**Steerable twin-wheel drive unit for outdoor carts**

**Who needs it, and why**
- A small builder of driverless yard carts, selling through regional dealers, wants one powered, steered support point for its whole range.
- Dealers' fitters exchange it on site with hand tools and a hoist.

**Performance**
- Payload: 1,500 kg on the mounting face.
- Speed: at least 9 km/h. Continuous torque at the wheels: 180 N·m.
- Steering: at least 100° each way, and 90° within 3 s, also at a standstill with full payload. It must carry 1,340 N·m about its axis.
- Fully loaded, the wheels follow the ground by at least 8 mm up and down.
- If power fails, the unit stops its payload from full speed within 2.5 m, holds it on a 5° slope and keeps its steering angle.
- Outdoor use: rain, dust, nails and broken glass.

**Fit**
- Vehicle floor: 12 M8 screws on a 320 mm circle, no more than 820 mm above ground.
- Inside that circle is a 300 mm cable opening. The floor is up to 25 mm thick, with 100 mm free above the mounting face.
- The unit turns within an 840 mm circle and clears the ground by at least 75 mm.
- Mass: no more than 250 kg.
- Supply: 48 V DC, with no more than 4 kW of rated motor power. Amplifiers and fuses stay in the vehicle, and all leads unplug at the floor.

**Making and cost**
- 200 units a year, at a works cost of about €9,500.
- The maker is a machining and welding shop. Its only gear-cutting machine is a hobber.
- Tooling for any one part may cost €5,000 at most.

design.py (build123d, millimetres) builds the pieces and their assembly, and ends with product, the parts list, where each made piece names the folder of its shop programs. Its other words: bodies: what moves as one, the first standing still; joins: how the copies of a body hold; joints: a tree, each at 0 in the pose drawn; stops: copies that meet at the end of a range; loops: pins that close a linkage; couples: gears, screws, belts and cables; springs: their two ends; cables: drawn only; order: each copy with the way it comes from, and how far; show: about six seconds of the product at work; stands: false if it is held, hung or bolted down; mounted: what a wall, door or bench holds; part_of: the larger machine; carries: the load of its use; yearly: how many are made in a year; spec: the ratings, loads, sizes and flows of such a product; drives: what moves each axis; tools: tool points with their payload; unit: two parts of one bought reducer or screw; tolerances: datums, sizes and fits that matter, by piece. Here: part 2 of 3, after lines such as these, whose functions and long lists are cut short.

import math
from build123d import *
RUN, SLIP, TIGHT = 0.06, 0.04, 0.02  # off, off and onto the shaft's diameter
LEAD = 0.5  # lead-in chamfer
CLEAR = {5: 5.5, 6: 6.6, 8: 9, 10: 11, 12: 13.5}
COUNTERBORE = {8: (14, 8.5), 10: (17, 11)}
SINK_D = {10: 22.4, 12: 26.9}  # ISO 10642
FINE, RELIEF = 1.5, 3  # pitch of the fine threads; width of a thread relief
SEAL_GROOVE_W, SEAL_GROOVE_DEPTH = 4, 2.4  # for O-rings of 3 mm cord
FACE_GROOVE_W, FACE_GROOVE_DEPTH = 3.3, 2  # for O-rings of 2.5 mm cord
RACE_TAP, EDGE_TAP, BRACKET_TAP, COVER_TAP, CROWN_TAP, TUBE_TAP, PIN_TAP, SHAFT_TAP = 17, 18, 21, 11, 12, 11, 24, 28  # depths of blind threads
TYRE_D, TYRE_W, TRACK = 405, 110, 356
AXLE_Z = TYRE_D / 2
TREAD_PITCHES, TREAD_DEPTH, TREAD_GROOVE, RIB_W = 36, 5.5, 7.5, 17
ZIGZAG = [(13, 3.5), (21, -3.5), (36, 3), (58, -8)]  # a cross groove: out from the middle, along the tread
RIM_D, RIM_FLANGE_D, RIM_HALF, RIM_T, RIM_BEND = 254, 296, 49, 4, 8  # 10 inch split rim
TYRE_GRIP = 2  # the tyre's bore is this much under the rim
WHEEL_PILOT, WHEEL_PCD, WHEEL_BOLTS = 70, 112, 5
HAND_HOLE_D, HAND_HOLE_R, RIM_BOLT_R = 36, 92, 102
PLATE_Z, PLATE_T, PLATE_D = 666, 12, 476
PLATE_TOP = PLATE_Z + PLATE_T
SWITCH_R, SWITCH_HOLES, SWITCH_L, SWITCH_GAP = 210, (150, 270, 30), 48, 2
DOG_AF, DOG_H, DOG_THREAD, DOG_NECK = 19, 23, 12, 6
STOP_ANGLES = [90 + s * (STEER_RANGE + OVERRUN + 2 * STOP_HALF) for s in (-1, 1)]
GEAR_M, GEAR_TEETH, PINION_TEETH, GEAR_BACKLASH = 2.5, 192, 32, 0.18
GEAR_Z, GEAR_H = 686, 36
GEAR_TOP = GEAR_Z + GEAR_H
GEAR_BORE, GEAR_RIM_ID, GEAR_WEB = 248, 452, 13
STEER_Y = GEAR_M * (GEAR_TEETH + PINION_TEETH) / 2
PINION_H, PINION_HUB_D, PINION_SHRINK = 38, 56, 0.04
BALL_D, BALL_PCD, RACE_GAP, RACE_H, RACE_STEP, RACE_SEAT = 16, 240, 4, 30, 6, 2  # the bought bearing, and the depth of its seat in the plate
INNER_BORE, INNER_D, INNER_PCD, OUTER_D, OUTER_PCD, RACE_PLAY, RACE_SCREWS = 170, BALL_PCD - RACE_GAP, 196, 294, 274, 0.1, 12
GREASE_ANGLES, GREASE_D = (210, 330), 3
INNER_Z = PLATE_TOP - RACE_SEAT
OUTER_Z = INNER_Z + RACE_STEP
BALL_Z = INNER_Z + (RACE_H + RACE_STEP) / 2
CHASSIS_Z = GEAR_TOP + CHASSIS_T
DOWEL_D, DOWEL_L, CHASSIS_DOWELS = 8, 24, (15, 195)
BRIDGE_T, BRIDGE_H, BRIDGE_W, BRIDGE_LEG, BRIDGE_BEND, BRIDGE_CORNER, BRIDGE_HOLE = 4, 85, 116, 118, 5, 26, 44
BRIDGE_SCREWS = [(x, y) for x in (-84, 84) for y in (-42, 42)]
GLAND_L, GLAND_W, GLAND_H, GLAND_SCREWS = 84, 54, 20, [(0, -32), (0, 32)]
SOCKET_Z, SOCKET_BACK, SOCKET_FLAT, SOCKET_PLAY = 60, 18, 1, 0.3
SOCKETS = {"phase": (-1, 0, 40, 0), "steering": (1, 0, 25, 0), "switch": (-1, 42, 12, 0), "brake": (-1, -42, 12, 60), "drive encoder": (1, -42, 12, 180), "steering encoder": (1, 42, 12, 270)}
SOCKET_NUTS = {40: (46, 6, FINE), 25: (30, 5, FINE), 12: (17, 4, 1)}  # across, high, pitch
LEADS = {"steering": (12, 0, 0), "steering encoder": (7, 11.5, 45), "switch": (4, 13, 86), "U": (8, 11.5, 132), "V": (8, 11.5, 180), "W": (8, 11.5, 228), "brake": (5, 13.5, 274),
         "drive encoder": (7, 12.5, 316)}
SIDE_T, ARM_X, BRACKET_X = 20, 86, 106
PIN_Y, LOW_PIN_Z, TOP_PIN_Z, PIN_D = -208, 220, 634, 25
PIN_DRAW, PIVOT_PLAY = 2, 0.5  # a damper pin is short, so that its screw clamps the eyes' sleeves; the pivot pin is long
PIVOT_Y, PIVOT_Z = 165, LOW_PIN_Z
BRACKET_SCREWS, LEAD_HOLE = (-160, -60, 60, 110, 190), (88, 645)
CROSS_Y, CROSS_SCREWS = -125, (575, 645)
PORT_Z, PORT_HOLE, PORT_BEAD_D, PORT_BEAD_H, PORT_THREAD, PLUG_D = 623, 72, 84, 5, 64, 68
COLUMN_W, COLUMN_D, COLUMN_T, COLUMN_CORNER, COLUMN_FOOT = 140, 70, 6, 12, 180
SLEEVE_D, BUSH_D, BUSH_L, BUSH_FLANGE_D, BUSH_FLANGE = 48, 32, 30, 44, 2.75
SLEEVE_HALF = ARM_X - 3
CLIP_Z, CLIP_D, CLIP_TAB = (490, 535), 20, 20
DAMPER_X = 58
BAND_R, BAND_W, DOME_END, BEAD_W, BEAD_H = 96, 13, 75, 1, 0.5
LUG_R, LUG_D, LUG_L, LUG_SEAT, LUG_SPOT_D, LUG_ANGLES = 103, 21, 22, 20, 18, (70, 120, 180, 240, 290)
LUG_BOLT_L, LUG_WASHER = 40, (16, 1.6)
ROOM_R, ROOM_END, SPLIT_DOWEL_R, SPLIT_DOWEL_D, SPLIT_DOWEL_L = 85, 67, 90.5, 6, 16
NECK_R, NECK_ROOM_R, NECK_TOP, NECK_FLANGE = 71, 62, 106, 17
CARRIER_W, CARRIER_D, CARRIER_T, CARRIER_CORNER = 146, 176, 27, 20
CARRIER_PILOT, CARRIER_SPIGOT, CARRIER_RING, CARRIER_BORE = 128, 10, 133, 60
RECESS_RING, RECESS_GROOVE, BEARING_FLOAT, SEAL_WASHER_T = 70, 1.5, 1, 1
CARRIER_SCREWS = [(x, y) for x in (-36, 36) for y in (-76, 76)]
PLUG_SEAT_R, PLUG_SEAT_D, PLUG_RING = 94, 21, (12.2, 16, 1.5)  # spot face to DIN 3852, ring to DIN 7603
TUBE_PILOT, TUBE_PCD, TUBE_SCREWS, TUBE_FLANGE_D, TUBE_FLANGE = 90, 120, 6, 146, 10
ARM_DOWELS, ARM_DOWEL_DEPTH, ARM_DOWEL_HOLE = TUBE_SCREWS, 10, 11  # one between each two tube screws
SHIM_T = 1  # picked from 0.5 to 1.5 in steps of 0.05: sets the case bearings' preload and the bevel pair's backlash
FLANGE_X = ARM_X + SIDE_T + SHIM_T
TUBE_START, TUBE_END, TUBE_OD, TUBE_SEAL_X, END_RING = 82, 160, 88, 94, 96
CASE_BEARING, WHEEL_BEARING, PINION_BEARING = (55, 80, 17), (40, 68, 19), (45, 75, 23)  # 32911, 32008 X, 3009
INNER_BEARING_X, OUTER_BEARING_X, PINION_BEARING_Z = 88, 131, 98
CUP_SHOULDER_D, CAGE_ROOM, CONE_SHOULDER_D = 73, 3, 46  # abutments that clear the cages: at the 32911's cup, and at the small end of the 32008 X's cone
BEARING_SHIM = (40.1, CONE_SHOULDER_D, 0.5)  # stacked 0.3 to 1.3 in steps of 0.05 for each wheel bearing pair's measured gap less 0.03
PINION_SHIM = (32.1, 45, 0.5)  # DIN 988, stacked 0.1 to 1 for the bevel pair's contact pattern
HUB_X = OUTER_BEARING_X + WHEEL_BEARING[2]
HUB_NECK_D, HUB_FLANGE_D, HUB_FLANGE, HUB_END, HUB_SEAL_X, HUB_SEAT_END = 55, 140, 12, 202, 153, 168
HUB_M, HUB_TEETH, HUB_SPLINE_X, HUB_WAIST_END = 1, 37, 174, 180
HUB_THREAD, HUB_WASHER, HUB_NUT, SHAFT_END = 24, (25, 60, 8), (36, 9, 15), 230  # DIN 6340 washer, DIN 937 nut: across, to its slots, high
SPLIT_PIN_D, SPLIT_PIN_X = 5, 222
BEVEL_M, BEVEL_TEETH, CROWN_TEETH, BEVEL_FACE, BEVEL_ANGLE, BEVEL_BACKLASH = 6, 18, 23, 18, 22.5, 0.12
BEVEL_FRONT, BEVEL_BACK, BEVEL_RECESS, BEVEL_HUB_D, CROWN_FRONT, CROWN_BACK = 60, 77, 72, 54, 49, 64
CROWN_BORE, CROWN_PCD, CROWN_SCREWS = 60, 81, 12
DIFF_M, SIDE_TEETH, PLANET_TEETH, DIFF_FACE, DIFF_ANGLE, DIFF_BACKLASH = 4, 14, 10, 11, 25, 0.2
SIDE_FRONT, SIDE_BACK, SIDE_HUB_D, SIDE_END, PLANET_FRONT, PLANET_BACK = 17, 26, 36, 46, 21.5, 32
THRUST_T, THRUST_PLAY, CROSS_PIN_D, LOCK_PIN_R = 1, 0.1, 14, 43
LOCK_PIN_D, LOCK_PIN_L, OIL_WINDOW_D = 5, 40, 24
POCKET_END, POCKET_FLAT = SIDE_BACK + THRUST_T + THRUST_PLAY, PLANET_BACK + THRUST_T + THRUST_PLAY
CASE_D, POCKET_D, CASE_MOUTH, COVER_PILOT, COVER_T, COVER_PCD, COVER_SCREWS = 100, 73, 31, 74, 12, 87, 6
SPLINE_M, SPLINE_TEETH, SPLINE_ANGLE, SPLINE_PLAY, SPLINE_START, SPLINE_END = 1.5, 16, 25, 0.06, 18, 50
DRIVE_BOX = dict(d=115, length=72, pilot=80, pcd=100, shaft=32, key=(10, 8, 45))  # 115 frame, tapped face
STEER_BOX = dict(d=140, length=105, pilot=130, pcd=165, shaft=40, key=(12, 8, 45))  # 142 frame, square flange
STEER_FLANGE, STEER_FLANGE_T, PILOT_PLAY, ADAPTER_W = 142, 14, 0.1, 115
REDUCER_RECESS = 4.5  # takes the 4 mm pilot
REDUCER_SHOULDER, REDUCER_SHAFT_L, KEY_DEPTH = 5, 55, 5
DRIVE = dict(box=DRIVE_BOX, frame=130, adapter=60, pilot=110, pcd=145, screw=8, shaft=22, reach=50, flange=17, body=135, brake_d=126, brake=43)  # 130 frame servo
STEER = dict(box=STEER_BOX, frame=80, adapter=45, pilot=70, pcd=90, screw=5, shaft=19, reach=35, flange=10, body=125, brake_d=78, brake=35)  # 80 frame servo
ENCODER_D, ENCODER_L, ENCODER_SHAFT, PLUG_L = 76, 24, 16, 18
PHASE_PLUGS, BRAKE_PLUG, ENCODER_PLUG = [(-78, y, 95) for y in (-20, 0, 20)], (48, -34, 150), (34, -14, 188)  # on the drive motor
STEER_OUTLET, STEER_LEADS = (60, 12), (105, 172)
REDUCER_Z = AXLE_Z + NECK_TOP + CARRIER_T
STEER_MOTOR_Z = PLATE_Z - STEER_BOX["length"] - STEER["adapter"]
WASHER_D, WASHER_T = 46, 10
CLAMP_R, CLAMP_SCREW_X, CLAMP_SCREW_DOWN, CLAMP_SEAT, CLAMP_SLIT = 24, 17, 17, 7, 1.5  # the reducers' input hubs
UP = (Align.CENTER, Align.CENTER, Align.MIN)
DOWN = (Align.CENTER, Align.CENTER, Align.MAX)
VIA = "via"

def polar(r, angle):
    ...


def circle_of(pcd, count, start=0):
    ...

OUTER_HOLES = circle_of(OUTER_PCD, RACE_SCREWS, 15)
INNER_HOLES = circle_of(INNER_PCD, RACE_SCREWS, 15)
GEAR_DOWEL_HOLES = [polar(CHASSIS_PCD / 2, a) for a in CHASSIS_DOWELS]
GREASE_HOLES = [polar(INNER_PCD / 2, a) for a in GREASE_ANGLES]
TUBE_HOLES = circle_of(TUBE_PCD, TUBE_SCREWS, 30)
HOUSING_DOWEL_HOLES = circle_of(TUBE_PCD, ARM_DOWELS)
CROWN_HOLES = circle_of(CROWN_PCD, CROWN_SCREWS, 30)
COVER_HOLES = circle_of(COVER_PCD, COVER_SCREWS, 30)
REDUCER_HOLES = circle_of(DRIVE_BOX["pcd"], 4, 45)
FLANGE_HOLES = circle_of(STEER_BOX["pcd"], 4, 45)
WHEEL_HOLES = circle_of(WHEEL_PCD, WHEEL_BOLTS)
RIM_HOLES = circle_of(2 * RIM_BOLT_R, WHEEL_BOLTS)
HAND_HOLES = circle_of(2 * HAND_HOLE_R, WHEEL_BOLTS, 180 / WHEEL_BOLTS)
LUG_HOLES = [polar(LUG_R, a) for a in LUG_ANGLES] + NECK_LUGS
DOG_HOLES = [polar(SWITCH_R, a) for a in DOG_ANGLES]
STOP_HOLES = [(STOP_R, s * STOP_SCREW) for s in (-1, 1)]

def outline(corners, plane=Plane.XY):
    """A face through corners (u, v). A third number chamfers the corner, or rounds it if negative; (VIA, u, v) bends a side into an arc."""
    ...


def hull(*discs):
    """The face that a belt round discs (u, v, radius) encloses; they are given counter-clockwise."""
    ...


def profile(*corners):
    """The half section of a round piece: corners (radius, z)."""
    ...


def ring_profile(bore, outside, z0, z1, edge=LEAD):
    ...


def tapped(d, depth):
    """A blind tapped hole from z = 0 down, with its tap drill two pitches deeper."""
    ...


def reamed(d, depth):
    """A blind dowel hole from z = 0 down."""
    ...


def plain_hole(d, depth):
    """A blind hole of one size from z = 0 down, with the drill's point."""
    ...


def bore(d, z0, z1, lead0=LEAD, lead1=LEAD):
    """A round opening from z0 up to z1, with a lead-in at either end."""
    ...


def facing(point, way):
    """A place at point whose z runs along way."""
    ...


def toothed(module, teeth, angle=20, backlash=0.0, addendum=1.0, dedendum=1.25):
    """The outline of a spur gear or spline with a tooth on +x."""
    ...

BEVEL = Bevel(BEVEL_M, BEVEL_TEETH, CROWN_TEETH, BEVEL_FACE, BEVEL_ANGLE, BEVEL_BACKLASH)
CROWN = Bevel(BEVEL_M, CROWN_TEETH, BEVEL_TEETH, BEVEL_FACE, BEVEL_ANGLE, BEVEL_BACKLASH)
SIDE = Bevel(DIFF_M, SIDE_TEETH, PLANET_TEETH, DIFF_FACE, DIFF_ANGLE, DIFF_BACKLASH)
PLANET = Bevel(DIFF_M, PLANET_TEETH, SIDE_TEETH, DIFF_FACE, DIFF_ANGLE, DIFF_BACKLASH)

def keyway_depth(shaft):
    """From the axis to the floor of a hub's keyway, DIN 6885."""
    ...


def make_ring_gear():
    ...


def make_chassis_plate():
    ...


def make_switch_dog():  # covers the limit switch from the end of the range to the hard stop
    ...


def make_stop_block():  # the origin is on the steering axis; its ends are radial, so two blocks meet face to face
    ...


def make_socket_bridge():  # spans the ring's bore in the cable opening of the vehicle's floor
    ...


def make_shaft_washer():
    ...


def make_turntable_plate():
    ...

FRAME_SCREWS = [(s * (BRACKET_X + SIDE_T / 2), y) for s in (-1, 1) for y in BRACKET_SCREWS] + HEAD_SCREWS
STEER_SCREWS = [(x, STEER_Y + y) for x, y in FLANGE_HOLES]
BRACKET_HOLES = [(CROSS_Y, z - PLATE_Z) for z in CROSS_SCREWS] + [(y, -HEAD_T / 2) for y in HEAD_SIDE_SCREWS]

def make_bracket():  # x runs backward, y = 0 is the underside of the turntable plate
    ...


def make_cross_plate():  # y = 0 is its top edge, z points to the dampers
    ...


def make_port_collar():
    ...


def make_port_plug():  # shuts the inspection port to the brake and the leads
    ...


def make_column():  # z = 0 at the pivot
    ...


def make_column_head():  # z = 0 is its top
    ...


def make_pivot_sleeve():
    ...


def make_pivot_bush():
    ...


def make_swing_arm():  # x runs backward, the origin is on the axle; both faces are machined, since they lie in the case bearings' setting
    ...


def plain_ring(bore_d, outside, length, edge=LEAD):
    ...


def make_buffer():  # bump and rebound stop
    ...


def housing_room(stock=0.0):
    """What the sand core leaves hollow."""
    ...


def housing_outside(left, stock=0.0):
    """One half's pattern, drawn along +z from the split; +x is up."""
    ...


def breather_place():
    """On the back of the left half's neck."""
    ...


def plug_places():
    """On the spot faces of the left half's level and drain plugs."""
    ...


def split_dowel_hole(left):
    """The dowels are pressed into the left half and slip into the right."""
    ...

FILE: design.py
def housing_half(left):  # the halves meet metal to metal on sealant; their neck is faced and bored with the two dowelled and bolted together
    with BuildPart() as half:
        add(housing_outside(left))
        add(housing_room(), mode=Mode.SUBTRACT)
        add(bore(CASE_BEARING[1], ROOM_END, ARM_X, 0, 0), mode=Mode.SUBTRACT)
        add(bore(TUBE_PILOT, TUBE_START - 0.5, ARM_X, 0, LEAD), mode=Mode.SUBTRACT)
        revolve(ring_profile(END_RING, END_RING + 2 * FACE_GROOVE_W, ARM_X - FACE_GROOVE_DEPTH, ARM_X, 0), Axis.Z, mode=Mode.SUBTRACT)
        with Locations(facing((0, 0, 0), (1, 0, 0))):
            add(bore(CARRIER_PILOT, NECK_TOP - CARRIER_SPIGOT - 1, NECK_TOP, 0, LEAD), mode=Mode.SUBTRACT)
        with Locations(*[(x, y, ARM_X) for x, y in TUBE_HOLES]):
            add(tapped(8, TUBE_TAP), mode=Mode.SUBTRACT)  # blind, so that no oil gets past the O-ring
        with Locations(*[facing((NECK_TOP, y, z), (1, 0, 0)) for z, y in CARRIER_SCREWS if z > 0]):
            Hole(10 / 2, NECK_FLANGE + 3)
        with Locations(*LUG_HOLES):
            Hole((8 if left else CLEAR[8]) / 2, LUG_L)
        with Locations(*[facing((0, s * SPLIT_DOWEL_R, 0), (0, 0, -1)) for s in (-1, 1)]):
            add(reamed(split_dowel_hole(left), SPLIT_DOWEL_L / 2 + 0.5), mode=Mode.SUBTRACT)
        with Locations(*[(x, y, ARM_X) for x, y in HOUSING_DOWEL_HOLES]):
            add(plain_hole(DOWEL_D, ARM_DOWEL_HOLE), mode=Mode.SUBTRACT)  # drilled and reamed through the arm
        if left:
            with Locations(*plug_places()):
                Cylinder(PLUG_SEAT_D / 2, 10, align=UP, mode=Mode.SUBTRACT)
                Hole(12 / 2, 20)
            with Locations(breather_place()):
                Hole(8 / 2, 12)
        else:
            with Locations(*[(x, y, LUG_SEAT) for x, y in LUG_HOLES]):
                Cylinder(LUG_SPOT_D / 2, 10, align=UP, mode=Mode.SUBTRACT)  # spot faces
    return half.part


def make_left_housing():
    return housing_half(True)


def make_right_housing():
    return housing_half(False)


def make_housing_gasket():  # the bead of sealant that stands out of the joint
    rim = Face(housing_outside(False).faces().filter_by(Plane.XY).sort_by(Axis.Z)[0].outer_wire())
    with BuildPart() as bead:
        with BuildSketch():
            add(offset(rim, BEAD_H, mode=Mode.PRIVATE))
            add(rim, mode=Mode.SUBTRACT)
            with Locations((NECK_TOP - 1, 0)):
                Rectangle(NECK_TOP, 2 * CARRIER_D, align=(Align.MIN, Align.CENTER), mode=Mode.SUBTRACT)
        extrude(amount=BEAD_W / 2, both=True)
    return bead.part


def make_pinion_carrier():  # z = 0 on the housing's neck
    floor = PINION_BEARING_Z + PINION_BEARING[2] + BEARING_FLOAT - NECK_TOP  # the shim on the reducer's shoulder sets the pinion's depth; the outer ring floats
    with BuildPart() as carrier:
        with BuildSketch():
            RectangleRounded(CARRIER_W, CARRIER_D, CARRIER_CORNER)
        extrude(amount=CARRIER_T)
        revolve(profile((0, 0), ((CARRIER_PILOT - RUN) / 2, 0), ((CARRIER_PILOT - RUN) / 2, -CARRIER_SPIGOT, LEAD), (0, -CARRIER_SPIGOT)), Axis.Z)
        revolve(ring_profile(CARRIER_RING, CARRIER_RING + 2 * FACE_GROOVE_W, 0, FACE_GROOVE_DEPTH, 0), Axis.Z, mode=Mode.SUBTRACT)
        add(bore(PINION_BEARING[1], -CARRIER_SPIGOT, floor, 1, 0), mode=Mode.SUBTRACT)
        add(bore(DRIVE_BOX["pilot"], CARRIER_T - REDUCER_RECESS, CARRIER_T, 0, LEAD), mode=Mode.SUBTRACT)
        revolve(ring_profile(RECESS_RING, RECESS_RING + 2 * FACE_GROOVE_W, CARRIER_T - REDUCER_RECESS - RECESS_GROOVE, CARRIER_T, 0), Axis.Z, mode=Mode.SUBTRACT)
        Hole(CARRIER_BORE / 2, CARRIER_T)
        with Locations(*CARRIER_SCREWS):
            Hole(CLEAR[10] / 2, CARRIER_T)
        with Locations(*[facing((x, y, -CARRIER_SPIGOT), (0, 0, -1)) for x, y in REDUCER_HOLES]):
            CounterBoreHole(CLEAR[10] / 2, COUNTERBORE[10][0] / 2, COUNTERBORE[10][1])
    return carrier.part


# ================================================================ Bevel pair and differential

def bevel_pinion_blank():
    seat, top = (PINION_BEARING[0] + TIGHT) / 2, NECK_TOP + CARRIER_T - REDUCER_SHOULDER - PINION_SHIM[2]
    recess, r, hub = WASHER_D / 2 + 1, DRIVE_BOX["shaft"] / 2, BEVEL_HUB_D / 2
    with BuildPart() as blank:
        revolve(profile((recess, BEVEL_FRONT, LEAD), *BEVEL.rim(BEVEL_FRONT, BEVEL_BACK), (hub, BEVEL_BACK, -2), (hub, PINION_BEARING_Z), (seat, PINION_BEARING_Z), (seat, top, 1),
                        (r, top, LEAD), (r, BEVEL_RECESS), (recess, BEVEL_RECESS)), Axis.Z)
    return blank.part


def make_bevel_pinion():
    with BuildPart() as pinion:
        add(bevel_pinion_blank())
        with PolarLocations(0, BEVEL_TEETH):
            add(BEVEL.cutter(), mode=Mode.SUBTRACT)
        Box(keyway_depth(DRIVE_BOX["shaft"]), DRIVE_BOX["key"][0], NECK_TOP + CARRIER_T, align=(Align.MIN, Align.CENTER, Align.MIN), mode=Mode.SUBTRACT)
    return pinion.part


def crown_gear_blank():
    with BuildPart() as blank:
        revolve(profile((CROWN_BORE / 2, CROWN_FRONT, 1), *CROWN.rim(CROWN_FRONT, CROWN_BACK), (CROWN_BORE / 2, CROWN_BACK, LEAD)), Axis.Z)
    return blank.part


def make_crown_gear():
    with BuildPart() as crown:
        add(crown_gear_blank())
        with PolarLocations(0, CROWN_TEETH):
            add(CROWN.cutter(), mode=Mode.SUBTRACT)
        with Locations(*[(x, y, CROWN_BACK) for x, y in CROWN_HOLES]):
            CounterBoreHole(CLEAR[8] / 2, COUNTERBORE[8][0] / 2, COUNTERBORE[8][1])
    return crown.part


def trunnion(shoulder):
    """The corners of a case bearing's seat, from its shoulder round into the side gear's bore."""
    seat, end = (CASE_BEARING[0] + TIGHT) / 2, TUBE_START - 1
    return [(shoulder, TUBE_START - CASE_BEARING[2]), (seat, TUBE_START - CASE_BEARING[2]), (seat, end, 1), (SIDE_HUB_D / 2, end, LEAD), (SIDE_HUB_D / 2, POCKET_END, LEAD)]


def pocket_shape():
    with BuildSketch() as pocket:
        Circle(POCKET_D / 2)
        Rectangle(2 * POCKET_FLAT, POCKET_D, mode=Mode.INTERSECT)
        fillet(pocket.vertices().filter_by(lambda v: abs(v.Y) > 1 and abs(v.X) > 1), 11)
    return pocket.sketch


def differential_case_blank():
    pilot = (CROWN_BORE - SLIP) / 2
    with BuildPart() as blank:
        revolve(profile((COVER_PILOT / 2, -CASE_MOUTH, LEAD), (CASE_D / 2, -CASE_MOUTH, LEAD), (CASE_D / 2, CROWN_FRONT, LEAD), (pilot, CROWN_FRONT), *trunnion(pilot),
                        (POCKET_FLAT - 1, POCKET_END), (POCKET_FLAT - 1, -POCKET_END + 0.5), (COVER_PILOT / 2, -POCKET_END + 0.5)), Axis.Z)
    return blank.part


def make_differential_case():  # the cross pin lies along x
    with BuildPart() as case:
        add(differential_case_blank())
        extrude(pocket_shape(), POCKET_END, both=True, mode=Mode.SUBTRACT)
        Cylinder(CROSS_PIN_D / 2, CASE_D, rotation=(0, 90, 0), mode=Mode.SUBTRACT)
        Cylinder(OIL_WINDOW_D / 2, CASE_D, rotation=(90, 0, 0), mode=Mode.SUBTRACT)  # oil windows
        with Locations(facing((LOCK_PIN_R, 0, -CASE_MOUTH), (0, 0, -1))):
            add(reamed(LOCK_PIN_D, LOCK_PIN_L + 0.5), mode=Mode.SUBTRACT)
        with Locations(*[facing((x, y, -CASE_MOUTH), (0, 0, -1)) for x, y in COVER_HOLES]):
            add(tapped(6, COVER_TAP), mode=Mode.SUBTRACT)
        with Locations(*[(x, y, CROWN_FRONT) for x, y in CROWN_HOLES]):
            add(tapped(8, CROWN_TAP), mode=Mode.SUBTRACT)
    return case.part


def make_differential_cover():
    pilot, back = (COVER_PILOT - SLIP) / 2, CASE_MOUTH + COVER_T
    with BuildPart() as cover:
        revolve(profile((pilot, POCKET_END, LEAD), (pilot, CASE_MOUTH), (CASE_D / 2, CASE_MOUTH, LEAD), (CASE_D / 2, back, LEAD), (CROWN_BORE / 2 + 1, back, -3), *trunnion(CROWN_BORE / 2 + 1)), Axis.Z)
        with Locations(*[(x, y, back) for x, y in COVER_HOLES]):
            Hole(CLEAR[6] / 2, COVER_T)
    return cover.part


def spline_hole(module=SPLINE_M, teeth=SPLINE_TEETH):
    return toothed(module, teeth, SPLINE_ANGLE, backlash=-SPLINE_PLAY, addendum=1.1, dedendum=0.5)


def make_side_gear():
    hub = (SIDE_HUB_D - RUN) / 2
    with BuildPart() as gear:
        revolve(profile((0, SIDE_FRONT), *SIDE.rim(SIDE_FRONT, SIDE_BACK), (hub, SIDE_BACK), (hub, SIDE_END, LEAD), (0, SIDE_END)), Axis.Z)
        with PolarLocations(0, SIDE_TEETH):
            add(SIDE.cutter(), mode=Mode.SUBTRACT)
        extrude(spline_hole(), SIDE_END, dir=(0, 0, 1), mode=Mode.SUBTRACT)
    return gear.part


def make_planet_gear():
    with BuildPart() as gear:
        revolve(profile((CROSS_PIN_D / 2, PLANET_FRONT), *PLANET.rim(PLANET_FRONT, PLANET_BACK), (CROSS_PIN_D / 2, PLANET_BACK, LEAD)), Axis.Z)
        with PolarLocations(0, PLANET_TEETH):
            add(PLANET.cutter(), mode=Mode.SUBTRACT)
    return gear.part


def make_cross_pin():
    r, end = (CROSS_PIN_D - SLIP) / 2, CASE_D / 2 - 0.5
    with BuildPart() as pin:
        revolve(profile((0, -end), (r, -end, 1), (r, end, 1), (0, end)), Axis.Z)
        with Locations((0, 0, LOCK_PIN_R)):
            Cylinder((LOCK_PIN_D + 0.2) / 2, CROSS_PIN_D, rotation=(0, 90, 0), mode=Mode.SUBTRACT)
    return pin.part


def make_side_washer():
    return plain_ring(SIDE_HUB_D + 0.5, 48, THRUST_T, 0)


def make_planet_washer():
    return plain_ring(CROSS_PIN_D + 0.3, 26, THRUST_T, 0)


# ================================================================ Half shafts and wheels

def make_axle_tube():
    pilot, flange, seat = (TUBE_PILOT - SLIP) / 2, FLANGE_X, (WHEEL_BEARING[1] - TIGHT) / 2
    a, b, floor, wall = TUBE_SEAL_X, TUBE_SEAL_X + SEAL_GROOVE_W, pilot - SEAL_GROOVE_DEPTH, INNER_BEARING_X + WHEEL_BEARING[2]
    with BuildPart() as tube:
        revolve(profile((seat, TUBE_START + CAGE_ROOM, LEAD), (CUP_SHOULDER_D / 2, TUBE_START + CAGE_ROOM), (CUP_SHOULDER_D / 2, TUBE_START),
                        (pilot, TUBE_START, 1), (pilot, a), (floor, a), (floor, b), (pilot, b), (pilot, flange),
                        (TUBE_FLANGE_D / 2, flange, LEAD), (TUBE_FLANGE_D / 2, flange + TUBE_FLANGE, 1), (TUBE_OD / 2, flange + TUBE_FLANGE, -4), (TUBE_OD / 2, TUBE_END, 1),
                        (seat, TUBE_END, LEAD), (seat, OUTER_BEARING_X), (seat - 3, OUTER_BEARING_X), (seat - 3, wall), (seat, wall)), Axis.Z)
        with Locations(*[(x, y, flange) for x, y in TUBE_HOLES]):
            Hole(CLEAR[8] / 2, TUBE_FLANGE)
    return tube.part


def make_tube_shim():
    with BuildPart() as shim:
        revolve(ring_profile(TUBE_PILOT + 0.5, TUBE_FLANGE_D - 1, 0, SHIM_T, 0), Axis.Z)
        with Locations(*TUBE_HOLES):
            Hole(CLEAR[8] / 2, SHIM_T)
    return shim.part


def half_shaft_blank():  # one seat carries both bearings and the hub; beside each spline is a waist in which the hob runs out
    tip, root = SPLINE_M * (SPLINE_TEETH + 2) / 2, SPLINE_M * (SPLINE_TEETH - 2.5) / 2 - 0.1
    hub_tip, hub_root = HUB_M * (HUB_TEETH + 2) / 2, HUB_M * (HUB_TEETH - 2.5) / 2 - 0.1
    seat, shoulder, thread = (WHEEL_BEARING[0] + TIGHT) / 2, HUB_END - 2, HUB_THREAD / 2
    with BuildPart() as blank:
        revolve(profile((0, SPLINE_START), (tip, SPLINE_START, 1), (tip, SPLINE_END), (root, SPLINE_END + 8), (root, SPLINE_END + 16), (16, TUBE_START + 1), (24, TUBE_START + 1), (24, INNER_BEARING_X),
                        (seat, INNER_BEARING_X), (seat, HUB_SEAT_END), (hub_root, HUB_SEAT_END + 5), (hub_root, HUB_WAIST_END), (hub_tip, HUB_WAIST_END + 5), (hub_tip, shoulder, 1),
                        (thread - 1.2, shoulder), (thread - 1.2, shoulder + RELIEF), (thread, shoulder + RELIEF), (thread, SHAFT_END, 1), (0, SHAFT_END)), Axis.Z)
    return blank.part


def make_half_shaft():
    with BuildPart() as shaft:
        add(half_shaft_blank())
        for module, teeth, start, end in ((SPLINE_M, SPLINE_TEETH, SPLINE_START, SPLINE_END + 8), (HUB_M, HUB_TEETH, HUB_WAIST_END, HUB_END - 2)):
            with BuildSketch(Plane.XY.offset(start)):
                Circle(module * (teeth + 4) / 2)
                add(toothed(module, teeth, SPLINE_ANGLE, backlash=SPLINE_PLAY), mode=Mode.SUBTRACT)
            extrude(amount=end - start, mode=Mode.SUBTRACT)
        with Locations((0, 0, SPLIT_PIN_X)):
            Cylinder(SPLIT_PIN_D / 2, 2 * HUB_THREAD, rotation=(0, 90, 0), mode=Mode.SUBTRACT)
    return shaft.part


def make_bearing_spacer():  # with the shim, it takes the hub nut's force past the rollers
    return plain_ring(WHEEL_BEARING[0] + 0.2, CONE_SHOULDER_D, OUTER_BEARING_X - INNER_BEARING_X - WHEEL_BEARING[2] - BEARING_SHIM[2])


def wheel_hub_blank():
    face, pilot, seat, core = TRACK / 2 - RIM_T, WHEEL_PILOT / 2 - 0.1, WHEEL_BEARING[0] / 2, HUB_M * (HUB_TEETH - 1) / 2
    with BuildPart() as blank:
        revolve(profile((seat, HUB_X, LEAD), (HUB_NECK_D / 2, HUB_X, 1), (HUB_NECK_D / 2, face - HUB_FLANGE, -1.5), (HUB_FLANGE_D / 2, face - HUB_FLANGE, 1), (HUB_FLANGE_D / 2, face, 1),
                        (pilot, face), (pilot, HUB_END, 1), (core, HUB_END), (core, HUB_SPLINE_X + seat - core), (seat, HUB_SPLINE_X)), Axis.Z)
        add(bore(2 * (seat + FACE_GROOVE_DEPTH), HUB_SEAL_X, HUB_SEAL_X + FACE_GROOVE_W, 0, 0), mode=Mode.SUBTRACT)
    return blank.part


def make_wheel_hub():  # pressed on the bearings' seat and driven by the spline; an O-ring keeps the oil from the spline
    with BuildPart() as hub:
        add(wheel_hub_blank())
        with Locations(*[(x, y, TRACK / 2 - RIM_T) for x, y in WHEEL_HOLES]):
            Hole(12 / 2, HUB_FLANGE)
        extrude(spline_hole(HUB_M, HUB_TEETH), HUB_END, dir=(0, 0, 1), mode=Mode.SUBTRACT)
    return hub.part


def make_rim_half():  # z = 0 where the two halves meet
    r, t, bend = RIM_D / 2, RIM_T, RIM_BEND
    with BuildPart() as rim:
        revolve(profile((WHEEL_PILOT / 2, 0), (r, 0, -bend - t), (r, RIM_HALF, -bend), (RIM_FLANGE_D / 2, RIM_HALF), (RIM_FLANGE_D / 2, RIM_HALF + t), (r - t, RIM_HALF + t, -bend - t),
                        (r - t, t, -bend), (WHEEL_PILOT / 2, t)), Axis.Z)
        with Locations(*WHEEL_HOLES):
            Hole(CLEAR[12] / 2, t)
        with Locations(*RIM_HOLES):
            Hole(CLEAR[8] / 2, t)
        with Locations(*HAND_HOLES):
            Hole(HAND_HOLE_D / 2, t)
    return rim.part


# ================================================================ Bought parts

def make_tyre():
    crown, half, seat = TYRE_D / 2, TYRE_W / 2, (RIM_D - TYRE_GRIP) / 2
    step, floor = math.pi * TYRE_D / TREAD_PITCHES, crown - TREAD_DEPTH
    radial = Plane(origin=(crown + 1, 0, 0), x_dir=(0, 0, 1), z_dir=(-1, 0, 0))  # x across the tread, y along it
    reach = (step - TREAD_GROOVE) / 2
    with BuildPart() as lug:
        extrude(profile((floor - 6, 10), (crown - 0.7, 10), (crown - 1.6, 26), (crown - 5.8, 47), (crown - 12.5, 51), (crown - 25, 53.4), (crown - 28, 50), (crown - 24, 40)), step, both=True)
        edge = [(u, v + reach) for u, v in ZIGZAG] + [(u, v - reach) for u, v in ZIGZAG[::-1]]
        extrude(outline(edge, radial), 40, dir=(-1, 0, 0), mode=Mode.INTERSECT)
        fork = [(20.5, -15), (21.5, -15), (29.5, -6), (28, 0), (36, 2.6), (49, -3.5), (49, -2.4), (36, 3.7), (27.7, 1), (23.5, 6), (24.5, 12), (23.5, 12), (22.4, 5.7), (27, 0.2), (28.4, -5.7)]
        with BuildPart(mode=Mode.PRIVATE) as sipes:
            extrude(outline(fork, radial), 12, dir=(-1, 0, 0))
            extrude(profile((floor - 9, 10), (crown - 0.8, 10), (crown - 7.8, 50), (floor - 9, 50)), step, both=True, mode=Mode.SUBTRACT)
        add(sipes.part, mode=Mode.SUBTRACT)
    rib = RIB_W / 2
    with BuildPart() as block:
        revolve(profile((floor - 2, -rib), (crown, -rib, LEAD), (crown, -2), (crown - 1.5, -1.5), (crown - 1.5, 1.5), (crown, 2), (crown, rib, LEAD), (floor - 2, rib)).rotate(Axis.Z, -4.6), Axis.Z, 9.2)
    shifted = lug.part.rotate(Axis.Z, 3.85)
    wall = [(floor, 11), (floor - 2, 32), (floor - 6.5, 46), (crown - 22, 51), (crown - 33, half - 0.7), (VIA, crown - 41, half), (RIM_FLANGE_D / 2 + 1, half - 3), (RIM_FLANGE_D / 2 + 0.3, RIM_HALF), (seat, RIM_HALF, -RIM_BEND)]
    other = [(VIA, c[1], -c[2]) if c[0] == VIA else (c[0], -c[1], *c[2:]) for c in wall[::-1]]
    with BuildPart() as tyre:
        revolve(profile(*wall, *other).rotate(Axis.Z, 180 / TREAD_PITCHES), Axis.Z)
        add([piece.rotate(Axis.Z, k * 360 / TREAD_PITCHES) for k in range(TREAD_PITCHES) for piece in (shifted, shifted.rotate(Axis.X, 180), block.part)], clean=False)
    return tyre.part


def slewing_bearing():
    """Inner and outer ring, each from z = 0."""
    land, mouth, ball = (INNER_D - RACE_PLAY) / 2, (BALL_PCD + RACE_GAP) / 2, BALL_D / 2
    low, high, rise = BALL_Z - INNER_Z, BALL_Z - OUTER_Z, math.sqrt(ball ** 2 - (RACE_GAP / 2) ** 2)
    with BuildPart() as inner:
        revolve(profile((INNER_BORE / 2, 0, LEAD), (land, 0, LEAD), (land, low - rise), (VIA, BALL_PCD / 2 + ball - 0.05, low), (land, low + rise), (land, RACE_H - 1.5), (mouth - 0.05, RACE_H - 1.5),
                        (mouth - 0.05, RACE_H), (INNER_BORE / 2, RACE_H, LEAD)), Axis.Z)
        with Locations(*INNER_HOLES):
            Hole(CLEAR[8] / 2, RACE_H)
        with Locations(*GREASE_HOLES):
            Hole(GREASE_D / 2, low)
    with BuildPart() as outer:
        revolve(profile((land + 0.05, 0), ((OUTER_D - RACE_PLAY) / 2, 0, LEAD), ((OUTER_D - RACE_PLAY) / 2, RACE_H, LEAD), (mouth, RACE_H), (mouth, high + rise + 0.05), (VIA, BALL_PCD / 2 + ball, high),
                        (mouth, high - rise - 0.05), (mouth, 1.5), (land + 0.05, 1.5)), Axis.Z)
        with Locations(*[(x, y, RACE_H) for x, y in OUTER_HOLES]):
            add(tapped(8, RACE_TAP), mode=Mode.SUBTRACT)
    return inner.part, outer.part


def reducer_case(box):
    r, pilot, journal, room = box["d"] / 2, box["pilot"] / 2 - 0.01, box["shaft"] * 5 / 8 + 0.05, box["d"] / 2 - 17.5
    with BuildPart() as case:
        revolve(profile((journal, -4), (pilot, -4, LEAD), (pilot, 0), (r, 0, 1), (r, box["length"]), (room, box["length"]), (room, 24), (journal, 24)), Axis.Z)
        if box is STEER_BOX:
            with BuildSketch():
                RectangleRounded(STEER_FLANGE, STEER_FLANGE, 14)
                Circle(pilot - 1, mode=Mode.SUBTRACT)
                with Locations(*FLANGE_HOLES):
                    Circle(CLEAR[10] / 2, mode=Mode.SUBTRACT)
            extrude(amount=STEER_FLANGE_T)
        else:
            with Locations(*[facing((x, y, 0), (0, 0, -1)) for x, y in REDUCER_HOLES]):
                add(tapped(10, 18), mode=Mode.SUBTRACT)
    return case.part


def key_place(box):
    return Pos(box["shaft"] / 2 - KEY_DEPTH, 0, -(REDUCER_SHAFT_L + REDUCER_SHOULDER) / 2)


def reducer_output(box):
    r, journal, carrier, top = box["shaft"] / 2 - 0.005, box["shaft"] * 5 / 8, box["d"] / 2 - 18.5, box["length"]
    with BuildPart() as shaft:
        revolve(profile((0, -REDUCER_SHAFT_L), (r, -REDUCER_SHAFT_L, LEAD), (r, -REDUCER_SHOULDER), (journal, -REDUCER_SHOULDER), (journal, 24.1), (carrier, 24.1), (carrier, top - 0.1),
                        (8.1, top - 0.1), (8.1, top - 26), (0, top - 26)), Axis.Z)
        with Locations(key_place(box)):
            add(parallel_key(box["key"]), mode=Mode.SUBTRACT)
        with Locations(facing((0, 0, -REDUCER_SHAFT_L), (0, 0, -1))):
            add(tapped(12, SHAFT_TAP), mode=Mode.SUBTRACT)
    return shaft.part


def reducer_adapter(motor):
    low = motor["box"]["length"]
    top = low + motor["adapter"]
    with BuildPart() as adapter:
        with BuildSketch(Plane.XY.offset(low)):
            side = max(motor["frame"], ADAPTER_W)
            RectangleRounded(side, side, 8 if motor is DRIVE else 35)
        extrude(amount=motor["adapter"])
        if motor is DRIVE:
            with Locations((0, -side / 2, low + 31)):
                Box(84, 1, 40)  # type plate
        revolve(profile((0, low), (8.05, low), (8.05, low + 6), (26, low + 6), (26, top - 6), (motor["pilot"] / 2, top - 6), (motor["pilot"] / 2, top), (0, top)), Axis.Z, mode=Mode.SUBTRACT)
        with Locations(*[(x, y, top) for x, y in circle_of(motor["pcd"], 4, 45)]):
            add(tapped(motor["screw"], 2 * motor["screw"]), mode=Mode.SUBTRACT)
        with Locations(clamp_screw_place(motor)):
            Cylinder(11 / 2, side, align=UP, mode=Mode.SUBTRACT)  # way in for the clamp screw's key
    return adapter.part


def clamp_screw_place(motor):
    return facing((CLAMP_SCREW_X, CLAMP_SEAT, motor["box"]["length"] + motor["adapter"] - CLAMP_SCREW_DOWN), (0, 1, 0))


def reducer_input(motor):
    """Sun shaft with the clamping hub for the motor's shaft."""
    low, r = motor["box"]["length"], motor["shaft"] / 2
    top = low + motor["adapter"]
    with BuildPart() as hub:
        revolve(profile((0, low - 25.5), (8, low - 25.5), (8, low + 6.1), (CLAMP_R, low + 6.1), (CLAMP_R, top - 8), (r, top - 8, LEAD), (r, top - motor["reach"] - 1), (0, top - motor["reach"] - 1)), Axis.Z)
        with Locations((0, 0, top)):
            Box(CLAMP_R + 1, CLAMP_SLIT, motor["reach"] - 2, align=(Align.MIN, Align.CENTER, Align.MAX), mode=Mode.SUBTRACT)
        with Locations(clamp_screw_place(motor)):
            Cylinder(11 / 2, CLAMP_R, align=UP, mode=Mode.SUBTRACT)
            Cylinder(CLEAR[6] / 2, CLAMP_SEAT, align=DOWN, mode=Mode.SUBTRACT)
            Cylinder(6 / 2, 2 * CLAMP_R, align=DOWN, mode=Mode.SUBTRACT)
    return hub.part

def servo_case(motor):
    side, hole, bed = motor["frame"], motor["shaft"] / 2 + 0.05, motor["frame"] / 4 + 1
    with BuildPart() as case:
        with BuildSketch():
            RectangleRounded(side, side, side / 16)
        extrude(amount=motor["flange"])
        with BuildSketch(Plane.XY.offset(motor["flange"])):
            Rectangle(side - 1, side - 1)
            with Locations(*circle_of(motor["pcd"] + 0.28 * side, 4, 45)):
                RectangleRounded(0.35 * side, 0.35 * side, side / 14, mode=Mode.SUBTRACT)
            if motor is DRIVE:
                with PolarLocations(side / 2, 4):
                    with Locations(*[(0, s * y) for s in (-1, 1) for y in range(6, 38, 5)]):
                        Rectangle(7, 2.4, mode=Mode.SUBTRACT)
        extrude(amount=motor["body"] - motor["flange"])
        revolve(profile((0, 0), (motor["pilot"] / 2 - 0.01, 0), (motor["pilot"] / 2 - 0.01, -4, LEAD), (0, -4)), Axis.Z)
        revolve(profile((0, -4), (hole, -4), (hole, 24), (bed, 24), (bed, motor["body"] - 14), (hole, motor["body"] - 14), (hole, motor["body"]), (0, motor["body"])), Axis.Z, mode=Mode.SUBTRACT)
        with Locations(*circle_of(motor["pcd"], 4, 45)):
            Hole(CLEAR[motor["screw"]] / 2, motor["flange"])
        if motor is STEER:
            add(angle_plug(STEER_LEADS[0], 20))
        else:
            with Locations(PHASE_PLUGS[1]):
                Box(36, 68, 36, align=UP)  # terminal box
            with Locations(*[facing(place, (0, 0, -1)) for place in PHASE_PLUGS]):
                add(lead_plug(15))
    return case.part


def angle_plug(z, d):
    """A plug on the steering motor's side whose lead leaves along +y."""
    x, y = STEER_OUTLET
    with BuildPart() as plug:
        with Locations((STEER["frame"] / 2 - 10, -y, z)):
            Box(x - STEER["frame"] / 2 + 10 + d / 2, d, d, align=(Align.MIN, Align.CENTER, Align.CENTER))
        with Locations((x, 0, z)):
            Cylinder(d / 2 - 1, 2 * y, rotation=(90, 0, 0))
    return plug.part


def servo_rotor(motor):
    r, core, tail = motor["shaft"] / 2, motor["frame"] / 4 + 0.5, motor["brake"] + ENCODER_SHAFT
    with BuildPart() as rotor:
        revolve(profile((0, -motor["reach"]), (r, -motor["reach"], LEAD), (r, 24.1), (core, 24.1), (core, motor["body"] - 14.1), (r, motor["body"] - 14.1), (r, motor["body"] + tail), (0, motor["body"] + tail)), Axis.Z)
    return rotor.part


def lead_plug(d):
    """A keyed plug with its coupling nut and cable grip."""
    with BuildPart() as part:
        with BuildSketch():
            RegularPolygon(d / 2, 6, major_radius=False)
        extrude(amount=PLUG_L / 2)
        revolve(profile((0, PLUG_L / 2), (d / 2 - 0.5, PLUG_L / 2), (d / 2 - 0.5, PLUG_L, -2), (0, PLUG_L)), Axis.Z)
    return part.part


def servo_brake(motor):
    low, top, hole = motor["body"], motor["body"] + motor["brake"], motor["shaft"] / 2 + 0.5
    with BuildPart() as brake:
        revolve(profile((hole, low), (motor["brake_d"] / 2, low), (motor["brake_d"] / 2, top, 1), (hole, top)), Axis.Z)
        if motor is DRIVE:
            with Locations(facing(BRAKE_PLUG, (1, 0, 0))):
                add(lead_plug(11))
    return brake.part


def servo_encoder(motor):
    low, r = motor["body"] + motor["brake"], motor["shaft"] / 2 + 0.5
    with BuildPart() as encoder:
        revolve(profile((r, low), (ENCODER_D / 2, low), (ENCODER_D / 2, low + ENCODER_L, -3), (0, low + ENCODER_L), (0, low + ENCODER_SHAFT + 2), (r, low + ENCODER_SHAFT + 2)), Axis.Z)
        if motor is DRIVE:
            with Locations(facing(ENCODER_PLUG, (1, 0, 0))):
                add(lead_plug(13))
        else:
            add(angle_plug(STEER_LEADS[1], 16))
    return encoder.part


def taper_bearing(size):
    """Cone with its rollers, and cup; the cone's back face is at z = 0, the cup's at the far end."""
    d, outside, width = size
    wide, narrow = outside / 2 - 2, outside / 2 - 2 - 0.2 * (width - 4)
    with BuildPart() as cone:
        revolve(profile((d / 2, 0, 0.8), (d / 2 + 5, 0), (d / 2 + 5, 3), (wide - 0.05, 4), (narrow - 0.05, width - 1), (d / 2 + 4, width - 1), (d / 2 + 4, width), (d / 2, width, 0.8)), Axis.Z)
    with BuildPart() as cup:
        revolve(profile((wide, 4), (outside / 2, 4, LEAD), (outside / 2, width, 0.8), (narrow, width), (narrow, width - 1)), Axis.Z)
    return cone.part, cup.part


def ball_bearing(size):
    d, outside, width = size
    mid = (d + outside) / 4
    with BuildPart() as inner:
        revolve(profile((d / 2, 0, 0.8), (mid - 2, 0), (mid - 2, 2), (mid + 2, 2), (mid + 2, width - 2), (mid - 2, width - 2), (mid - 2, width), (d / 2, width, 0.8)), Axis.Z)
    with BuildPart() as outer:
        revolve(profile((outside / 2, 0, 0.8), (outside / 2, width, 0.8), (mid - 1, width), (mid - 1, width - 1.95), (mid + 2.05, width - 1.95), (mid + 2.05, 1.95), (mid - 1, 1.95), (mid - 1, 0)), Axis.Z)
    return inner.part, outer.part


def lip_seal(shaft, outside, height):
    r, web = shaft / 2, height / 3
    with BuildPart() as seal:
        revolve(profile((r + 2, 0), (outside / 2, 0), (outside / 2, height), (outside / 2 - 3, height), (outside / 2 - 3, web), (r + 3, web), (r + 1, height), (r - 0.1, height - 0.5)), Axis.Z)
    return seal.part


def o_ring(bore_d, cord):
    with BuildPart() as ring:
        Torus((bore_d + cord) / 2, cord / 2)
    return ring.part


def parallel_key(size):
    with BuildPart() as key:
        with BuildSketch(Plane.YZ):
            SlotOverall(size[2], size[0], rotation=90)
        extrude(amount=size[1])
    return key.part


def hexagon(across, z0, z1):
    r, corner = across / 2, across / math.sqrt(3)
    edge = 0.6 * (corner - r)
    with BuildPart() as head:
        with BuildSketch(Plane.XY.offset(z0)):
            RegularPolygon(r, 6, major_radius=False)
        extrude(amount=z1 - z0)
        revolve(profile((0, z0), (r - 0.01, z0), (corner + 0.01, z0 + edge), (corner + 0.01, z1 - edge), (r - 0.01, z1), (0, z1)), Axis.Z, mode=Mode.INTERSECT)
    return head.part


def screw(kind, d, length):
    """ISO 4762 "cap", ISO 10642 "sunk", ISO 7380 "button", ISO 4017 "hex" or ISO 4026 "set"."""
    key = {5: 4, 6: 5, 8: 6, 10: 8, 12: 10}[d]
    head_r = (SINK_D if kind == "sunk" else {5: 8.5, 6: 10, 8: 13, 10: 16, 12: 18})[d] / 2
    top = {"cap": [(d / 2, 0), (head_r, 0), (head_r, d, d / 10), (0, d)], "sunk": [(d / 2, d / 2 - head_r), (head_r, 0), (0, 0)],
           "button": [(d / 2, 0), (0.875 * d, 0), (0.875 * d, 0.1 * d), (VIA, 0.68 * d, 0.38 * d), (0.42 * d, 0.55 * d), (0, 0.55 * d)]}.get(kind, [(d / 2, 0), (0, 0)])
    with BuildPart() as part:
        revolve(profile((0, -length), (d / 2, -length, 0.6), *top), Axis.Z)
        if kind == "hex":
            add(hexagon(2 * head_r, 0, {8: 5.3, 10: 6.4, 12: 7.5}[d]))
        else:
            with BuildSketch(Plane.XY.offset(top[-1][1])):
                RegularPolygon({"cap": key, "sunk": key - 2, "button": key - 2, "set": d / 2}[kind] / 2, 6, major_radius=False)
            extrude(amount=-0.5 * d, mode=Mode.SUBTRACT)
    return part.part


def make_housing_bolt():  # with its captive washer
    with BuildPart() as bolt:
        add(screw("hex", 8, LUG_BOLT_L))
        Cylinder(LUG_WASHER[0] / 2, LUG_WASHER[1], align=DOWN)
    return bolt.part


def nut(d, across, height, insert=0.0):
    with BuildPart() as part:
        add(hexagon(across, 0, height))
        if insert:
            revolve(profile((0, height), (0.47 * across, height), (0.4 * across, height + insert), (0, height + insert)), Axis.Z)
        Hole(d / 2, height + insert)
    return part.part


def make_hub_nut():  # DIN 937
    across_flats, floor, height = HUB_NUT
    with BuildPart() as part:
        add(hexagon(across_flats, 0, floor))
        Cylinder(across_flats / 2 - 1, height, align=UP)
        Hole(HUB_THREAD / 2, height)
        with Locations(*[Pos(0, 0, floor) * Rot(0, 0, a) for a in (0, 60, 120)]):
            Box(2 * across_flats, SPLIT_PIN_D + 0.5, height, align=UP, mode=Mode.SUBTRACT)
    return part.part


def make_split_pin():  # along x; its legs are opened round the nut after fitting
    wire, crown = SPLIT_PIN_D / 2 - 0.2, HUB_NUT[0] / 2 - 1
    eye, tail = [(crown - 0.5, wire), (crown + 4, 2 * wire), (crown + 8, wire)], [(-crown - 6, 5.5), (-crown - 4.6, 5.5 + wire), (0.3 - crown, wire)]
    with BuildPart() as pin:
        extrude(outline([*eye, *[(x, -y) for x, y in eye[::-1]], *[(x, -y) for x, y in tail[::-1]], (-crown - 1, 0), *tail]), 0.9, both=True)
        Cylinder(wire + 0.1, 2 * crown - 2, rotation=(0, 90, 0))
        with Locations((crown + 4, 0)):
            Hole(wire - 0.5, wire)
    return pin.part


def dowel(d, length):
    with BuildPart() as pin:
        revolve(profile((0, 0), (d / 2, 0, d / 10), (d / 2, length, d / 10), (0, length)), Axis.Z)
    return pin.part


def make_oil_plug():  # DIN 7604 A
    with BuildPart() as plug:
        revolve(profile((0, -9), (6, -9, 1), (6, 0), (8.5, 0), (8.5, 1), (0, 1)), Axis.Z)
        add(hexagon(17, 0.9, 6))
    return plug.part


def make_breather():
    with BuildPart() as breather:
        revolve(profile((0, -7), (4, -7, LEAD), (4, 6), (6, 6), (6, 15, -3), (0, 15)), Axis.Z)
        add(hexagon(12, 0, 5))
        with Locations((0, 0, -7)):
            Hole(3 / 2, 18)
    return breather.part


def make_grease_nipple():  # DIN 71412 A
    with BuildPart() as nipple:
        revolve(profile((0, -5.5), (3, -5.5, LEAD), (3, 0.5), (2.4, 4), (2.4, 5.5), (3.25, 7.5), (2, 10.5), (0, 10.5)), Axis.Z)
        add(hexagon(7, 0.3, 3.3))
    return nipple.part


def rubber_plug(length, hole=0.0):
    """For an 11 mm hole; its collar lies on z = 0."""
    with BuildPart() as plug:
        revolve(profile((hole / 2, -length), (5.7, -length, 1), (5.7, 0), (7.5, 0), (7.5, 1.5, -1), (hole / 2, 1.5)), Axis.Z)
    return plug.part


def make_limit_switch():  # z = 0 is its sensing face
    with BuildPart() as switch:
        revolve(profile((0, 0), (6, 0, LEAD), (6, 12 - SWITCH_L), (5.5, 12 - SWITCH_L), (5.5, -SWITCH_L, -2), (0, -SWITCH_L)), Axis.Z)
    return switch.part


def make_cable_tie():
    with BuildPart() as tie:
        with BuildSketch():
            add(hull((0, 0, 6.5), (0, -9, 4.5)))
            with Locations((-5.5, -5)):
                Rectangle(20, 1, align=(Align.MAX, Align.CENTER))
                Rectangle(9, 4.5, align=(Align.MAX, Align.CENTER))
            add(hull((0, 0, 5.5), (0, -9, 3.5)), mode=Mode.SUBTRACT)
        extrude(amount=3.5)
    return tie.part


def make_cable_clip():  # the tab lies on z = 0, round its screw
    with BuildPart() as clip:
        with BuildSketch(Plane.XZ):
            with Locations((-CLIP_TAB, CLIP_D / 2 + 1)):
                Circle(CLIP_D / 2 + 1)
            with Locations((-CLIP_TAB, 0)):
                Rectangle(CLIP_TAB + 7, 2, align=(Align.MIN, Align.MIN))
            with Locations((-CLIP_TAB, CLIP_D / 2 + 1)):
                Circle(CLIP_D / 2, mode=Mode.SUBTRACT)
        extrude(amount=6, both=True)
        Hole(CLEAR[5] / 2, 3)
    return clip.part


def panel_socket(name):
    """Stands in the bridge on its flat, under a lock nut."""
    s, y, d, key = SOCKETS[name]
    r = d / 2
    with BuildPart() as socket:
        revolve(profile((0, -SOCKET_BACK), (r, -SOCKET_BACK, LEAD), (r, 0), (r + 3, 0), (r + 3, 3), (r, 3), (r, 14, LEAD), (r - 1.5, 14), (r - 1.5, 4), (d / 6, 4), (d / 6, 12), (0, 12)), Axis.Z)
        with Locations((r - SOCKET_FLAT, 0, 0)):
            Box(d, d, SOCKET_BACK, align=(Align.MIN, Align.CENTER, Align.MAX), mode=Mode.SUBTRACT)
        with Locations(Rot(0, 0, key) * Pos(r - 1.5, 0, 4)):
            Box(2, 2, 9, align=UP)
    return socket.part


def make_lead_gland():  # a split frame whose rubber insert grips each lead
    with BuildPart() as gland:
        with BuildSketch():
            SlotOverall(GLAND_L, GLAND_W, rotation=90)
        extrude(amount=GLAND_H)
        revolve(ring_profile(BRIDGE_HOLE - 7, BRIDGE_HOLE - 0.4, -BRIDGE_T - 1, 1), Axis.Z)  # lines the bridge's hole
        for d, r, angle in LEADS.values():
            with Locations(polar(r, angle)):
                Hole(d / 2, GLAND_H)
        with Locations(*GLAND_SCREWS):
            Hole(CLEAR[6] / 2, GLAND_H)
    return gland.part


# ================================================================ Places

def side(s, x=0.0):
    """On the axle, x from its middle on the left (s = -1) or right: z points outward, x up."""
    return Plane(origin=(s * x, 0, AXLE_Z), x_dir=(0, 0, 1), z_dir=(s, 0, 0)).location


def across(x, y, z, s=1):
    """z along +x (or -x), x up."""
    return Plane(origin=(x, y, z), x_dir=(0, 0, 1), z_dir=(s, 0, 0)).location


def upright(x, z):
    """A side plate: z along +x, x backward."""
    return Plane(origin=(x, 0, z), x_dir=(0, 1, 0), z_dir=(1, 0, 0)).location


def damper(s, z=0.0):
    return Pos(s * DAMPER_X, PIN_Y, z)


def socket_place(name, inside=False):
    """On the outside of the bridge's leg, or its inside for the nut."""
    s, y = SOCKETS[name][:2]
    return across(s * (BRIDGE_LEG + BRIDGE_T * (not inside)), y, CHASSIS_Z + SOCKET_Z, -s if inside else s)


BOTH = (-1, 1)
FLIP = Rot(180, 0, 0)
EYES = [across(s * DAMPER_X, PIN_Y, z) for z in (TOP_PIN_Z, LOW_PIN_Z) for s in BOTH]
PINS = [(ARM_X + SIDE_T, PIN_Y, LOW_PIN_Z), (ARM_X + SIDE_T, PIVOT_Y, PIVOT_Z), (BRACKET_X + SIDE_T, PIN_Y, TOP_PIN_Z)]
PIN_ENDS = [across(-x - play, y, z, -1) for (x, y, z), play in zip(PINS, (0, PIVOT_PLAY, 0))]
DRIVE_AT = Pos(0, 0, REDUCER_Z)
DRIVE_SHAFT = DRIVE_AT * Rot(0, 0, 180 / BEVEL_TEETH)
STEER_AT = Pos(0, STEER_Y, PLATE_Z) * Rot(0, 180, 0)  # the way in to the clamp screw opens to the back
STEER_TURN = Rot(0, 0, 180 / PINION_TEETH)
STEER_SHAFT = Pos(0, STEER_Y, PLATE_Z) * STEER_TURN * FLIP
STEER_MOTOR_AT = Pos(0, STEER_Y, STEER_MOTOR_Z) * FLIP
PLANETS = [Pos(0, 0, AXLE_Z) * Rot(turn, 0, 0) * Rot(0, 0, 180 / PLANET_TEETH) for turn in (0, 180)]
REDUCER_SCREW_Z = AXLE_Z + NECK_TOP - CARRIER_SPIGOT + COUNTERBORE[10][1] - SEAL_WASHER_T
PINION_TOP = GEAR_TOP + (PINION_H - GEAR_H) / 2
SWITCH_AT = (*polar(SWITCH_R, SWITCH_HOLES[0]), GEAR_TOP - GEAR_WEB - DOG_H - SWITCH_GAP)
STOPS = [Pos(0, 0, GEAR_TOP - GEAR_WEB) * Rot(0, 0, a) * FLIP for a in STOP_ANGLES] + [Pos(0, 0, PLATE_TOP) * Rot(0, 0, 90)]
TREAD_TURN, SPRING_TURN = {-1: 0.7, 1: 2.5}, {-1: 130, 1: 0}
SIGNALS = list(SOCKETS)[2:]

if __name__ == "__main__":
    case_cone, case_cup = taper_bearing(CASE_BEARING)
    wheel_cone, wheel_cup = taper_bearing(WHEEL_BEARING)
    pinion_inner, pinion_outer = ball_bearing(PINION_BEARING)
    wheel_seats = [side(s) * place for s in BOTH for place in (Pos(0, 0, INNER_BEARING_X), Pos(0, 0, HUB_X) * FLIP)]
    case_seats = [side(s, TUBE_START - CASE_BEARING[2]) for s in BOTH]
    inner_race, outer_race = slewing_bearing()
    nipple, bracket, arm, washer = make_grease_nipple(), make_bracket(), make_swing_arm(), make_shaft_washer()
    rim, tyre, buffer = make_rim_half(), make_tyre(), make_buffer()

    def copies(piece, places):
        return [place * piece for place in places]

    def at(points, z, turn=Location()):
        return [Pos(x, y, z) * turn for x, y in points]

    def on_axle(points, x, sides=BOTH, turn=Location()):
        return [side(s) * place for s in sides for place in at(points, x, turn)]

    assembly = Compound(children=[
        Pos(0, 0, GEAR_Z) * make_ring_gear(),  # Ring gear-1
        Pos(0, 0, GEAR_TOP) * make_chassis_plate(),  # Chassis plate-1
        Pos(0, 0, OUTER_Z) * outer_race,  # Outer race-1
        Pos(0, 0, INNER_Z) * inner_race,  # Inner race-1
        *copies(screw("cap", 8, 30), at(OUTER_HOLES, CHASSIS_Z - COUNTERBORE[8][1])),  # Outer race screw
        *copies(screw("cap", 8, 40), at(INNER_HOLES, INNER_Z + RACE_H)),  # Inner race screw
        *copies(dowel(DOWEL_D, DOWEL_L), at(GEAR_DOWEL_HOLES, GEAR_TOP - DOWEL_L / 2)),  # Gear dowel
        *copies(nipple, at(GREASE_HOLES, PLATE_Z, FLIP) + [Pos(0, PIVOT_Y, PIVOT_Z - SLEEVE_D / 2) * FLIP]),  # Grease nipple
        *copies(make_switch_dog(), at(DOG_HOLES, GEAR_TOP - GEAR_WEB, FLIP)),  # Switch dog
        *copies(make_stop_block(), STOPS),  # Stop block
        *copies(screw("cap", 10, 20), [stop * place for stop in STOPS for place in at(STOP_HOLES, SIDE_T - COUNTERBORE[10][1])]),  # Stop screw
        Pos(0, 0, CHASSIS_Z) * make_socket_bridge(),  # Socket bridge-1
        *copies(screw("cap", 6, 16), at(BRIDGE_SCREWS, CHASSIS_Z + BRIDGE_T)),  # Bridge screw
        Pos(0, 0, CHASSIS_Z + BRIDGE_T) * make_lead_gland(),  # Lead gland-1
        *copies(screw("cap", 6, 25), at(GLAND_SCREWS, CHASSIS_Z + BRIDGE_T + GLAND_H)),  # Gland screw
        socket_place("phase") * panel_socket("phase"),  # Phase socket-1
        socket_place("steering") * panel_socket("steering"),  # Steering socket-1
        socket_place("switch") * panel_socket("switch"),  # Switch socket-1
        socket_place("brake") * panel_socket("brake"),  # Brake socket-1
        socket_place("drive encoder") * panel_socket("drive encoder"),  # Drive encoder socket-1
        socket_place("steering encoder") * panel_socket("steering encoder"),  # Steering encoder socket-1
        socket_place("phase", True) * nut(40, *SOCKET_NUTS[40][:2]),  # Phase socket nut-1
        socket_place("steering", True) * nut(25, *SOCKET_NUTS[25][:2]),  # Steering socket nut-1
        *copies(nut(12, *SOCKET_NUTS[12][:2]), [socket_place(name, True) for name in SIGNALS]),  # Signal socket nut

        Pos(0, 0, PLATE_Z) * make_turntable_plate(),  # Turntable plate-1
        *copies(bracket, [upright(x, PLATE_Z) for x in (-BRACKET_X - SIDE_T, BRACKET_X)]),  # Bracket
        Pos(0, CROSS_Y, PLATE_Z) * Rot(90, 0, 0) * make_cross_plate(),  # Cross plate-1
        Pos(0, CROSS_Y - SIDE_T / 2, PORT_Z) * Rot(90, 0, 0) * make_port_collar(),  # Port collar-1
        Pos(0, CROSS_Y - SIDE_T / 2 - 2, PORT_Z) * Rot(90, 0, 0) * make_port_plug(),  # Port plug-1
        Pos(0, PIVOT_Y, PLATE_Z) * make_column_head(),  # Column head-1
        Pos(0, PIVOT_Y, PIVOT_Z) * make_column(),  # Column-1
        across(0, PIVOT_Y, PIVOT_Z) * make_pivot_sleeve(),  # Pivot sleeve-1
        *copies(make_pivot_bush(), [across(s * SLEEVE_HALF, PIVOT_Y, PIVOT_Z, s) for s in BOTH]),  # Pivot bush
        *copies(screw("sunk", 10, 30), at(FRAME_SCREWS, PLATE_TOP)),  # Frame screw
        *copies(screw("cap", 10, 35), [across(s * (BRACKET_X + SIDE_T), y, PLATE_Z + z, s) for s in BOTH for y, z in BRACKET_HOLES]),  # Bracket screw
        Pos(*SWITCH_AT) * make_limit_switch(),  # Limit switch-1
        Pos(*SWITCH_AT[:2], PLATE_Z) * FLIP * nut(12, 17, 4),  # Switch nut-1
        Pos(*SWITCH_AT[:2], SWITCH_AT[2] - SWITCH_L + 8) * make_cable_tie(),  # Cable tie-1
        across(-BRACKET_X - SIDE_T, *LEAD_HOLE, -1) * rubber_plug(SIDE_T + 1, 4),  # Grommet-1
        *copies(make_cable_clip(), [upright(COLUMN_W / 2, z) * Pos(PIVOT_Y + CLIP_TAB / 2, 0, 0) for z in CLIP_Z]),  # Cable clip
        *copies(screw("cap", 5, 10), [across(COLUMN_W / 2 + 2, PIVOT_Y + CLIP_TAB / 2, z) for z in CLIP_Z]),  # Clip screw

        STEER_AT * reducer_case(STEER_BOX),  # Steering reducer-1
        STEER_AT * reducer_adapter(STEER),  # Steering adapter-1
        STEER_SHAFT * reducer_output(STEER_BOX),  # Steering output-1
        STEER_AT * reducer_input(STEER),  # Steering input-1
        STEER_MOTOR_AT * servo_case(STEER),  # Steering motor-1
        STEER_MOTOR_AT * servo_brake(STEER),  # Steering brake-1
        STEER_MOTOR_AT * servo_encoder(STEER),  # Steering encoder-1
        STEER_MOTOR_AT * servo_rotor(STEER),  # Steering rotor-1
        *copies(screw("cap", 5, 18), [STEER_MOTOR_AT * place for place in at(circle_of(STEER["pcd"], 4, 45), STEER["flange"])]),  # Steering motor screw
        *copies(screw("cap", 6, 18), [STEER_AT * clamp_screw_place(STEER), DRIVE_AT * clamp_screw_place(DRIVE)]),  # Clamp screw
        *copies(rubber_plug(5), [place * clamp_screw_place(motor) * Pos(0, 0, max(motor["frame"], ADAPTER_W) / 2 - CLAMP_SEAT) for place, motor in ((STEER_AT, STEER), (DRIVE_AT, DRIVE))]),  # Adapter plug
        *copies(screw("cap", 10, 25), at(STEER_SCREWS, PLATE_Z - STEER_FLANGE_T, FLIP)),  # Steering reducer screw
